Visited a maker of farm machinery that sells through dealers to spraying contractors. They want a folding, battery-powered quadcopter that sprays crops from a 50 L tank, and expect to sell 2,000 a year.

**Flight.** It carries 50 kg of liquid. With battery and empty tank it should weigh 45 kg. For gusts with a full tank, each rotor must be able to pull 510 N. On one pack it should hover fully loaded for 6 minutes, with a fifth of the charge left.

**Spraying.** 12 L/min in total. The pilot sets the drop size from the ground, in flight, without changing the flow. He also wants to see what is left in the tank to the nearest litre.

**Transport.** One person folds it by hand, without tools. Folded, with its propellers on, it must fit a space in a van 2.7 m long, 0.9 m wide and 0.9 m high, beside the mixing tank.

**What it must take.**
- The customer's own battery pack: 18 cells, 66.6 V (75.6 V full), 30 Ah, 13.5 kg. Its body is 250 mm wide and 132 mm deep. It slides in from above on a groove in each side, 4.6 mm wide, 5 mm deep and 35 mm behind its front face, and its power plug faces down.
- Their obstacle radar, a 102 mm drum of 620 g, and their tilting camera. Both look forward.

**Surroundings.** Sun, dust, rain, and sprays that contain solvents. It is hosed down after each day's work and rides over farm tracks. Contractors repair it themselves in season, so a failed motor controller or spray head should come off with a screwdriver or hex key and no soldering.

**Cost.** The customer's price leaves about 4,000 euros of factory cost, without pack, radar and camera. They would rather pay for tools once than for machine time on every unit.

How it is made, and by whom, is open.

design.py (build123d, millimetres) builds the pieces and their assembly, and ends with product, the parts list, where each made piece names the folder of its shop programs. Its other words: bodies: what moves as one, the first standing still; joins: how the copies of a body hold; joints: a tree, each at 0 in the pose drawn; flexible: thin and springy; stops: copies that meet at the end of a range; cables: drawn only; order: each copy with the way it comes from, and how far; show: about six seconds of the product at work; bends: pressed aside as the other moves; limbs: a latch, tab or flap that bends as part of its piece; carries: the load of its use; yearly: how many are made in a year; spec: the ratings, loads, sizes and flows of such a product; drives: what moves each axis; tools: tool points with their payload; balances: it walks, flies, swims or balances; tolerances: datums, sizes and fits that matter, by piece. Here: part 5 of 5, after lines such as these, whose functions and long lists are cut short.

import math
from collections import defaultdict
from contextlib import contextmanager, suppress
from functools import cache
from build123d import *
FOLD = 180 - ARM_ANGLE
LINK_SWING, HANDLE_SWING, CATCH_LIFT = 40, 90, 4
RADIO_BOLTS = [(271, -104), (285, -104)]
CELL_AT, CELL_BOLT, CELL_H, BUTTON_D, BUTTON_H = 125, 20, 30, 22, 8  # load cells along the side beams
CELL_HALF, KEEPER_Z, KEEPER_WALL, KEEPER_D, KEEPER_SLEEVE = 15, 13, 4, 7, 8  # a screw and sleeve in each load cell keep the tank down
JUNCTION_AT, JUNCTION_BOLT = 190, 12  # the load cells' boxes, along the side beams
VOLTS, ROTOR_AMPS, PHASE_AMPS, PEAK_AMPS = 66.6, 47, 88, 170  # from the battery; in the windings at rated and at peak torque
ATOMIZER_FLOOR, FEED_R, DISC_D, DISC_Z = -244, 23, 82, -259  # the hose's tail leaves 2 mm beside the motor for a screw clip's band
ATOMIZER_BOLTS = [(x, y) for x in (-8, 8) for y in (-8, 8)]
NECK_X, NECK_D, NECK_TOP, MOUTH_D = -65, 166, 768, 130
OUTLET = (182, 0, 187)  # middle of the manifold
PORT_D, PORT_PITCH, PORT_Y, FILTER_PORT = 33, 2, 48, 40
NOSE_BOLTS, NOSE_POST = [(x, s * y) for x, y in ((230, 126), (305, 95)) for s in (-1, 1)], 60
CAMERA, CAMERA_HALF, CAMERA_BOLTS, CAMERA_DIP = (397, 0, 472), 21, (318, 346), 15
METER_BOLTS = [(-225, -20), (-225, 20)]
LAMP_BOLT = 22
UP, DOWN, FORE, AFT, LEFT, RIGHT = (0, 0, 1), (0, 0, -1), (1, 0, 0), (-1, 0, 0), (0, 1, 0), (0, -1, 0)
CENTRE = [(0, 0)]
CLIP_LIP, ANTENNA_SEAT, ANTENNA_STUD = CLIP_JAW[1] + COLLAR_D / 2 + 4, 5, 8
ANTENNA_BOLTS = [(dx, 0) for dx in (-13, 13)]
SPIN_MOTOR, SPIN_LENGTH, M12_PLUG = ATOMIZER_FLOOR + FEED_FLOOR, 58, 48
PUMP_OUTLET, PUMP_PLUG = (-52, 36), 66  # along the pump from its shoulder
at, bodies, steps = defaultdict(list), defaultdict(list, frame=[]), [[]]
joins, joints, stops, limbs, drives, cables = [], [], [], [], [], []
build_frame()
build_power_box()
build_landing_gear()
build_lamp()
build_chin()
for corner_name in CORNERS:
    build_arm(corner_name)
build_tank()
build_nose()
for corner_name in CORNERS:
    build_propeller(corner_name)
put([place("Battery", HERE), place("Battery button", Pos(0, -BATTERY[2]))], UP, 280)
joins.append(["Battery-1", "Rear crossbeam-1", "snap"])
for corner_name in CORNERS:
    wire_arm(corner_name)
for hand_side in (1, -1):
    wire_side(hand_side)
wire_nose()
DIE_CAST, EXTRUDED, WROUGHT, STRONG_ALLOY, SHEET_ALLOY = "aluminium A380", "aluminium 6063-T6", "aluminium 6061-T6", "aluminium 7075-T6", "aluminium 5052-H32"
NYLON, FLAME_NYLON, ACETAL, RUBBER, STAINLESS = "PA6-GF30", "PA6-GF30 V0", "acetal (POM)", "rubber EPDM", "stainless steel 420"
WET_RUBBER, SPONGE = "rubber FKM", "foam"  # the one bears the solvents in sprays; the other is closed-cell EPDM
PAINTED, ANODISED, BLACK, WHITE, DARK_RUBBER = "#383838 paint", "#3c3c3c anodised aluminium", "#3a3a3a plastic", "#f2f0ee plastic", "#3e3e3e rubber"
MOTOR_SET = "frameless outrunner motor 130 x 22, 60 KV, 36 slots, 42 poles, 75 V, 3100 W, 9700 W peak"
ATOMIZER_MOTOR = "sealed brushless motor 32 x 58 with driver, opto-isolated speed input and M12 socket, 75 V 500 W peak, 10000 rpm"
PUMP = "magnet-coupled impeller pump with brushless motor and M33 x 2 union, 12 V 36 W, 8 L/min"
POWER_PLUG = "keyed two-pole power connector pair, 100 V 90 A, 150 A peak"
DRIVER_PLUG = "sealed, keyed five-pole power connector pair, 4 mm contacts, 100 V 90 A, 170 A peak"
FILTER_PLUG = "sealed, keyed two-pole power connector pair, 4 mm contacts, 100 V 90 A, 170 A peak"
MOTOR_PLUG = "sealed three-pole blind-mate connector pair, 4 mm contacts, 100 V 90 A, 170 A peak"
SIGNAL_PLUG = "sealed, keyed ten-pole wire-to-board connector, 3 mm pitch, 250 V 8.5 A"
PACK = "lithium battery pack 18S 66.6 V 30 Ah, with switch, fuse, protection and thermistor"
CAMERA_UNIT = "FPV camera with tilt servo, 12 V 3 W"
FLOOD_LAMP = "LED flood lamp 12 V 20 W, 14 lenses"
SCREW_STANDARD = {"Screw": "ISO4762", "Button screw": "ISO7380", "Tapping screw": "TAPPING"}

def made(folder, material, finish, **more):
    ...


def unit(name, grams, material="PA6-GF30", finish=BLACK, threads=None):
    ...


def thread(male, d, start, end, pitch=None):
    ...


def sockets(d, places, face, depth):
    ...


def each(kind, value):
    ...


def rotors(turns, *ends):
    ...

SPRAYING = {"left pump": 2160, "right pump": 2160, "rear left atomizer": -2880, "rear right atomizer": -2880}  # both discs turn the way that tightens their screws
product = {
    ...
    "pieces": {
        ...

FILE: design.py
        "Camera bracket": made("camera_bracket", SHEET_ALLOY, ANODISED),
        "Power box": made("power_box", FLAME_NYLON, BLACK),
        "Power lid": made("power_lid", FLAME_NYLON, BLACK),
        "Plug seal": made("plug_seal", RUBBER, DARK_RUBBER),
        "Lid gasket": made("lid_gasket", RUBBER, DARK_RUBBER),
        "Arm tube": unit("carbon fibre tube 50 x 46, cut to 772 and drilled", 355, "carbon fibre", "#333333 plastic"),
        "Stator": unit(MOTOR_SET, 1050, "electrical steel", "copper"),
        "Magnet ring": unit(MOTOR_SET, 450, "steel", PAINTED),
        "Bearing outer ring": {"bought": "BEARING 6003"},
        "Bearing inner ring": {"bought": "BEARING 6003"},
        "Circlip": unit("shaft circlip DIN 471 17 x 1, groove 16.2 x 1.1", 0.8, "spring steel", "blackened spring steel"),
        "Motor dowel": {"bought": "ISO2338 3x8"},
        "Blade bush": unit("wrapped composite bush 10 x 12 x 12", 3.1, "steel", "zinc steel"),
        "Blade screw": unit("shoulder screw 10 x 30, M8, ISO 7379, 12.9", 32.7, "alloy steel 12.9", "blackened steel", [thread(True, 8, (0, 0, -2.8), (0, 0, -13))]),
        "Blade washer": {"bought": "NYLON M10", "finish": BLACK},
        "Wave washer": unit("wave spring washer DIN 137 B 10, 10.5 x 21 x 1, stainless", 2, "stainless steel", "blackened steel"),  # drawn at its working height
        "Link rod": {"bought": "ROD M4x50", "material": "stainless steel", "finish": "stainless steel"},
        "Link nut": {"bought": "ISO4032 M4", "material": "stainless steel", "finish": "stainless steel"},
        "Foot washer": {"bought": "ISO7089 M14", "material": "stainless steel", "finish": "stainless steel"},
        "Clamp spacer": unit("stainless spacer 4.2 x 7 x 3", 0.6, "stainless steel", "blackened steel"),
        "Keeper sleeve": unit("stainless spacer 4.2 x 7 x 8", 1.6, "stainless steel", "blackened steel"),
        "Pivot bush": unit("wrapped composite bush 12 x 14 x 8", 2.45, "steel", "zinc steel"),
        "Pivot shim": unit("plain bearing thrust washer 12 x 24 x 1.5, polymer", 0.8, "acetal", BLACK),
        "Pivot washer": unit("shim ring 12 x 18 x 1, steel, DIN 988", 1.1, "steel", "blackened steel"),
        "Pivot circlip": unit("spiral retaining ring for a 12 mm shaft, groove 11.5 x 1.1", 0.5, "spring steel", "blackened spring steel"),
        "Driver plug": unit(DRIVER_PLUG, 16),
        "Driver socket": unit(DRIVER_PLUG, 20),
        "Filter plug": unit(FILTER_PLUG, 7),
        "Filter socket": unit(FILTER_PLUG, 6),
        "Signal plug": unit(SIGNAL_PLUG + ", plug with blanks in its spare ways", 4),
        "Signal socket": unit(SIGNAL_PLUG + ", socket 20 high", 5),
        "Spray socket": unit(SIGNAL_PLUG + ", socket 10 high", 3),
        "Motor socket": unit(MOTOR_PLUG, 16),
        "Motor plug": unit(MOTOR_PLUG, 14),
        "Thermal pad": unit("silicone thermal pad 64 x 30.5 x 1.5", 5, "silicone", "grey rubber"),
        "Atomizer motor": unit(ATOMIZER_MOTOR, 190, "aluminium", ANODISED,
                               [*sockets(3, ATOMIZER_BOLTS, SPIN_MOTOR, 7), thread(False, 12, (0, 0, SPIN_MOTOR + SPIN_LENGTH), (0, 0, SPIN_MOTOR + SPIN_LENGTH - 8), 1)]),
        "Atomizer spindle": unit(ATOMIZER_MOTOR, 7, "stainless steel", "stainless steel", sockets(3, CENTRE, DISC_Z, 8)),
        "Atomizer plug": unit("sealed 4-pin M12 power plug, S-coded, 630 V 12 A", 20, threads=[thread(True, 12, (0, 0, 0), (0, 0, -7), 1)]),
        "Spray valve": unit("solenoid valve 12 V 4 W, 8 mm hose tails, with bracket", 110),
        "Pump": unit(PUMP, 480, threads=[thread(True, PORT_D, (0, 0, 0), (0, 0, -16)), *(thread(False, 12, (0, s * 36, PUMP_PLUG), (0, s * 28, PUMP_PLUG), 1) for s in (1, -1))]),
        "Pump impeller": unit(PUMP, 70),
        "Pump plug": unit("sealed 4-pin M12 power plug, 63 V 12 A", 20, threads=[thread(True, 12, (0, 0, 0), (0, 0, -7), 1)]),
        "Outlet filter": unit("screw-in suction filter M33 x 2, 50 mesh", 38, "PP", threads=[thread(True, PORT_D, (0, 0, 0), (0, 0, -16))]),
        "Level gauge": unit("float level gauge 470 mm, 5 V, barbed stem 22", 90),
        "Gauge seal": unit("tank grommet for a 28 mm hole, 28 x 21, 3 mm wall, FKM", 5, WET_RUBBER, DARK_RUBBER) | {"flexible": True},
        "Pump seal": {"bought": "ORING 37x2.5", "material": WET_RUBBER},
        "Vent valve": unit("push-in vent valve for an 11 mm bore, FKM, admits 25 L/min of air, relieves at 0.1 bar", 3, WET_RUBBER, "#f2f0ee rubber"),
        "Cap seal": unit("flat sealing ring 172 x 182 x 3, FKM", 13, WET_RUBBER, DARK_RUBBER),
        "Load cell": unit("load cell module 50 kg, 3.3 V", 70, "aluminium", ANODISED, [*sockets(4, [(-CELL_BOLT, 0), (CELL_BOLT, 0)], 0, 13), thread(False, 4, (0, -CELL_HALF, KEEPER_Z), (0, 12 - CELL_HALF, KEEPER_Z))]),
        "Junction box": unit("sealed summing box for two load cells", 25, threads=sockets(4, [(-JUNCTION_BOLT, 0), (JUNCTION_BOLT, 0)], 0, 12)),
        "Flow meter": unit("two-channel flow meter 12 V, 0.5 to 12 L/min", 160, threads=sockets(4, METER_BOLTS, 0, -10)),
        "Battery": unit(PACK, 13480),
        "Battery button": unit(PACK, 20, finish="#a8321e plastic"),
        "Battery socket": unit("floating two-pole blade socket for a drone battery, 100 V 300 A, 600 A peak", 130),
        "Arm socket": unit(POWER_PLUG, 9),
        "Arm plug": unit(POWER_PLUG, 11),
        "Radar": unit("rotating obstacle radar 12 V 12 W, with feet", 620, finish="#4b4b4b plastic"),
        "Camera head": unit(CAMERA_UNIT, 85),
        "Camera axle": unit(CAMERA_UNIT, 15, "stainless steel", "stainless steel", [thread(False, 4, (0, s * CAMERA_HALF, 0), (0, s * (CAMERA_HALF - 9), 0)) for s in (1, -1)]),
        "Payload plug": unit("sealed 12-pin payload connector, 100 V 10 A", 35, threads=sockets(4, CENTRE, 0, 9)),
        "Lamp": unit(FLOOD_LAMP, 190, "aluminium", PAINTED, sockets(4, [(-LAMP_BOLT, 0), (LAMP_BOLT, 0)], 0, -10)),
        "Lamp lenses": unit(FLOOD_LAMP, 10, finish=WHITE),

        "Antenna": unit("RTK helix antenna, 5 V, with an O-ring groove", 35, finish="#4b4b4b plastic", threads=sockets(3, ANTENNA_BOLTS, 0, 8)),
        "Antenna seal": {"bought": "ORING 37x2.5", "material": RUBBER},
        "Rod antenna": unit("rod antenna 2.4 GHz with an M4 stud", 14, threads=[thread(True, 4, (0, 0, 0), (0, 0, ANTENNA_STUD))]),
        "Radio": unit("data link radio 12 V 5 W", 120, threads=sockets(3, RADIO_BOLTS, 0, -12)),
        "Flight controller": unit("flight controller with IMU and RTK receiver, 12 to 80 V in with a 5 V backup input, 5 W", 110, "aluminium", ANODISED),
        "Power module": unit("power module, 24 to 80 V in, 12 V 20 A out", 75, "aluminium", ANODISED),
        "Receiver": unit("remote control receiver 5 V 1 W", 22),
        "Cover post": unit("hexagon standoff M3 x 60, male and female", 4, "aluminium", "aluminium", [thread(True, 3, (0, 0, NOSE_POST), (0, 0, NOSE_POST + 6)), *sockets(3, CENTRE, 0, 8)]),
        "Deck spacer": unit("aluminium spacer 4.3 x 8 x 9", 0.9, "aluminium", "aluminium"),
        "Rivet nut": unit("blind rivet nut M4, flat head, sheet 0.5-3, steel", 1.38, "steel", "zinc steel", sockets(4, CENTRE, -5.5, -4.5)),
        "Vent patch": unit("self-adhesive vent membrane 12 mm on a polyester carrier, IP67", 0.1, "PET", WHITE),
        "Insert": {"bought": "INSERT M3x6"},
        "Standoff": {"bought": "STANDOFF M3x8"},
        "Locking pin": unit("coiled spring pin ISO 8750, 5 x 10", 1, "spring steel", "blackened steel"),
        "Catch pin": unit("coiled spring pin ISO 8750, 3 x 16", 0.6, "spring steel", "blackened steel"),
        "Shear pin": {"bought": "ISO2338 8x12", "material": "stainless steel", "finish": "stainless steel"},
        "Lock nut": {"bought": "ISO10511 M4", "material": "stainless steel", "finish": "blackened steel"},
        **{name: {"bought": f"{SCREW_STANDARD[kind]} {name[len(kind) + 1:]} A2", "finish": "blackened steel"} for kind in SCREW_STANDARD for name in at if name.startswith(kind + " ")},
    },
    "bodies": bodies,
    "joins": joins,
    "tolerances": {"together": [["Corner bracket", beam] for beam in ("Left beam", "Right beam", "Front crossbeam", "Rear crossbeam")]},  # the dowels' holes
    "joints": joints,
    "stops": stops,
    "limbs": limbs,
    "bends": [[f"Arm collar-{k}", f"Arm clip-{2 - k % 2}"] for k in range(1, 5)],
    "drives": drives,
    "tools": [{"on": "Tank-1", "at": [0, 0, 560], "payload_kg": 50}],
    "balances": True,
    # Rails
    #   66.6 V (75.6 V full): battery with its own switch, fuse and protection, 300 A, 600 A peak; blade socket; distribution board.
    #   Flight controller: its own 2 A fuse and lead from the distribution board. It gives the receiver 5 V.
    #   12 V 20 A: power module, through a 5 A fuse and the auxiliary lead; hub board, with a fuse for each outlet. The peak load is 17 A.
    #   5 V 2 A: step-down converter on the hub board; through a diode it backs up the flight controller.
    #   12 V and 3.3 V for gates and logic, and an isolated 5 V for the bus side of the CAN transceiver: converters on each driver board.
    # Drives
    #   Rotor motors, from the battery 47 A, 146 A peak, in the windings 88 A, 170 A peak: plug and 8 AWG pair to the driver's plug, with a spliced branch to the filter's plug;
    #   driver board (sensorless, twelve 100 V transistors, derated by a thermistor, limited to 3250 rpm); three 10 AWG phase leads from the same plug to the motor's socket in the mount.
    #   Atomizer motors, 7 A peak: own driver; fused outlet on the rear filter boards, through the signal plug and an M12 plug; opto-isolated speed line through the spray cable.
    #   Pumps, 3 A each, 6.5 A peak: own driver; 12 V and speed line from the hub board. Valves and lamp: transistors on the hub board; the valves through the spray cable.
    #   Camera servo: the camera's lead.
    # Signals
    #   Flight controller to hub board; from there CAN and a backup throttle line to each of the four drivers, CAN to radar, radio, flow meter and payload plug, and inputs for load cells and level gauge.
    #   Each driver takes CAN through an isolated transceiver and the throttle through an optocoupler, so no signal ground is a return for a rotor's current.
    #   Coaxial leads from the RTK antennas to the flight controller, and from the rod antennas to the receiver. The battery's switch cuts all drives.
    "cables": cables,
    "order": steps[0],
    "show": [
        {"move": rotors(4, 1) | SPRAYING | {"camera": 60}, "light": True, "seconds": 3, "steady": True},
        {"move": each("catch", lambda *_: CATCH_LIFT) | {"camera": 0}, "seconds": 0.2},
        {"move": each("handle", lambda *_: HANDLE_SWING), "seconds": 0.4},
        {"move": each("link", lambda *_: LINK_SWING), "seconds": 0.3},
        {"move": {"front left arm": FOLD, "front right arm": FOLD}, "seconds": 1.3},
        {"move": rotors(4, 1, -1), "seconds": 0.4},
        {"move": {"rear left arm": FOLD, "rear right arm": FOLD}, "seconds": 1.3},
    ],
    "carries": [{"on": ["Tank-1"], "newtons": 490}],
    "spec": {
        "grams": 45000,
        "volts": VOLTS,
        "loads": [{"on": "Motor mount-1", "newtons": 510, "way": list(UP)}],
        "flows": [{"of": "water", "bar": 0.06, "in": [NECK_X, 0, 700], "out": [OUTLET[0] + PUMP_OUTLET[0] + 2, side * (PORT_Y + PUMP_OUTLET[1]), OUTLET[2]], "bore": 7} for side in (1, -1)],
    },
}
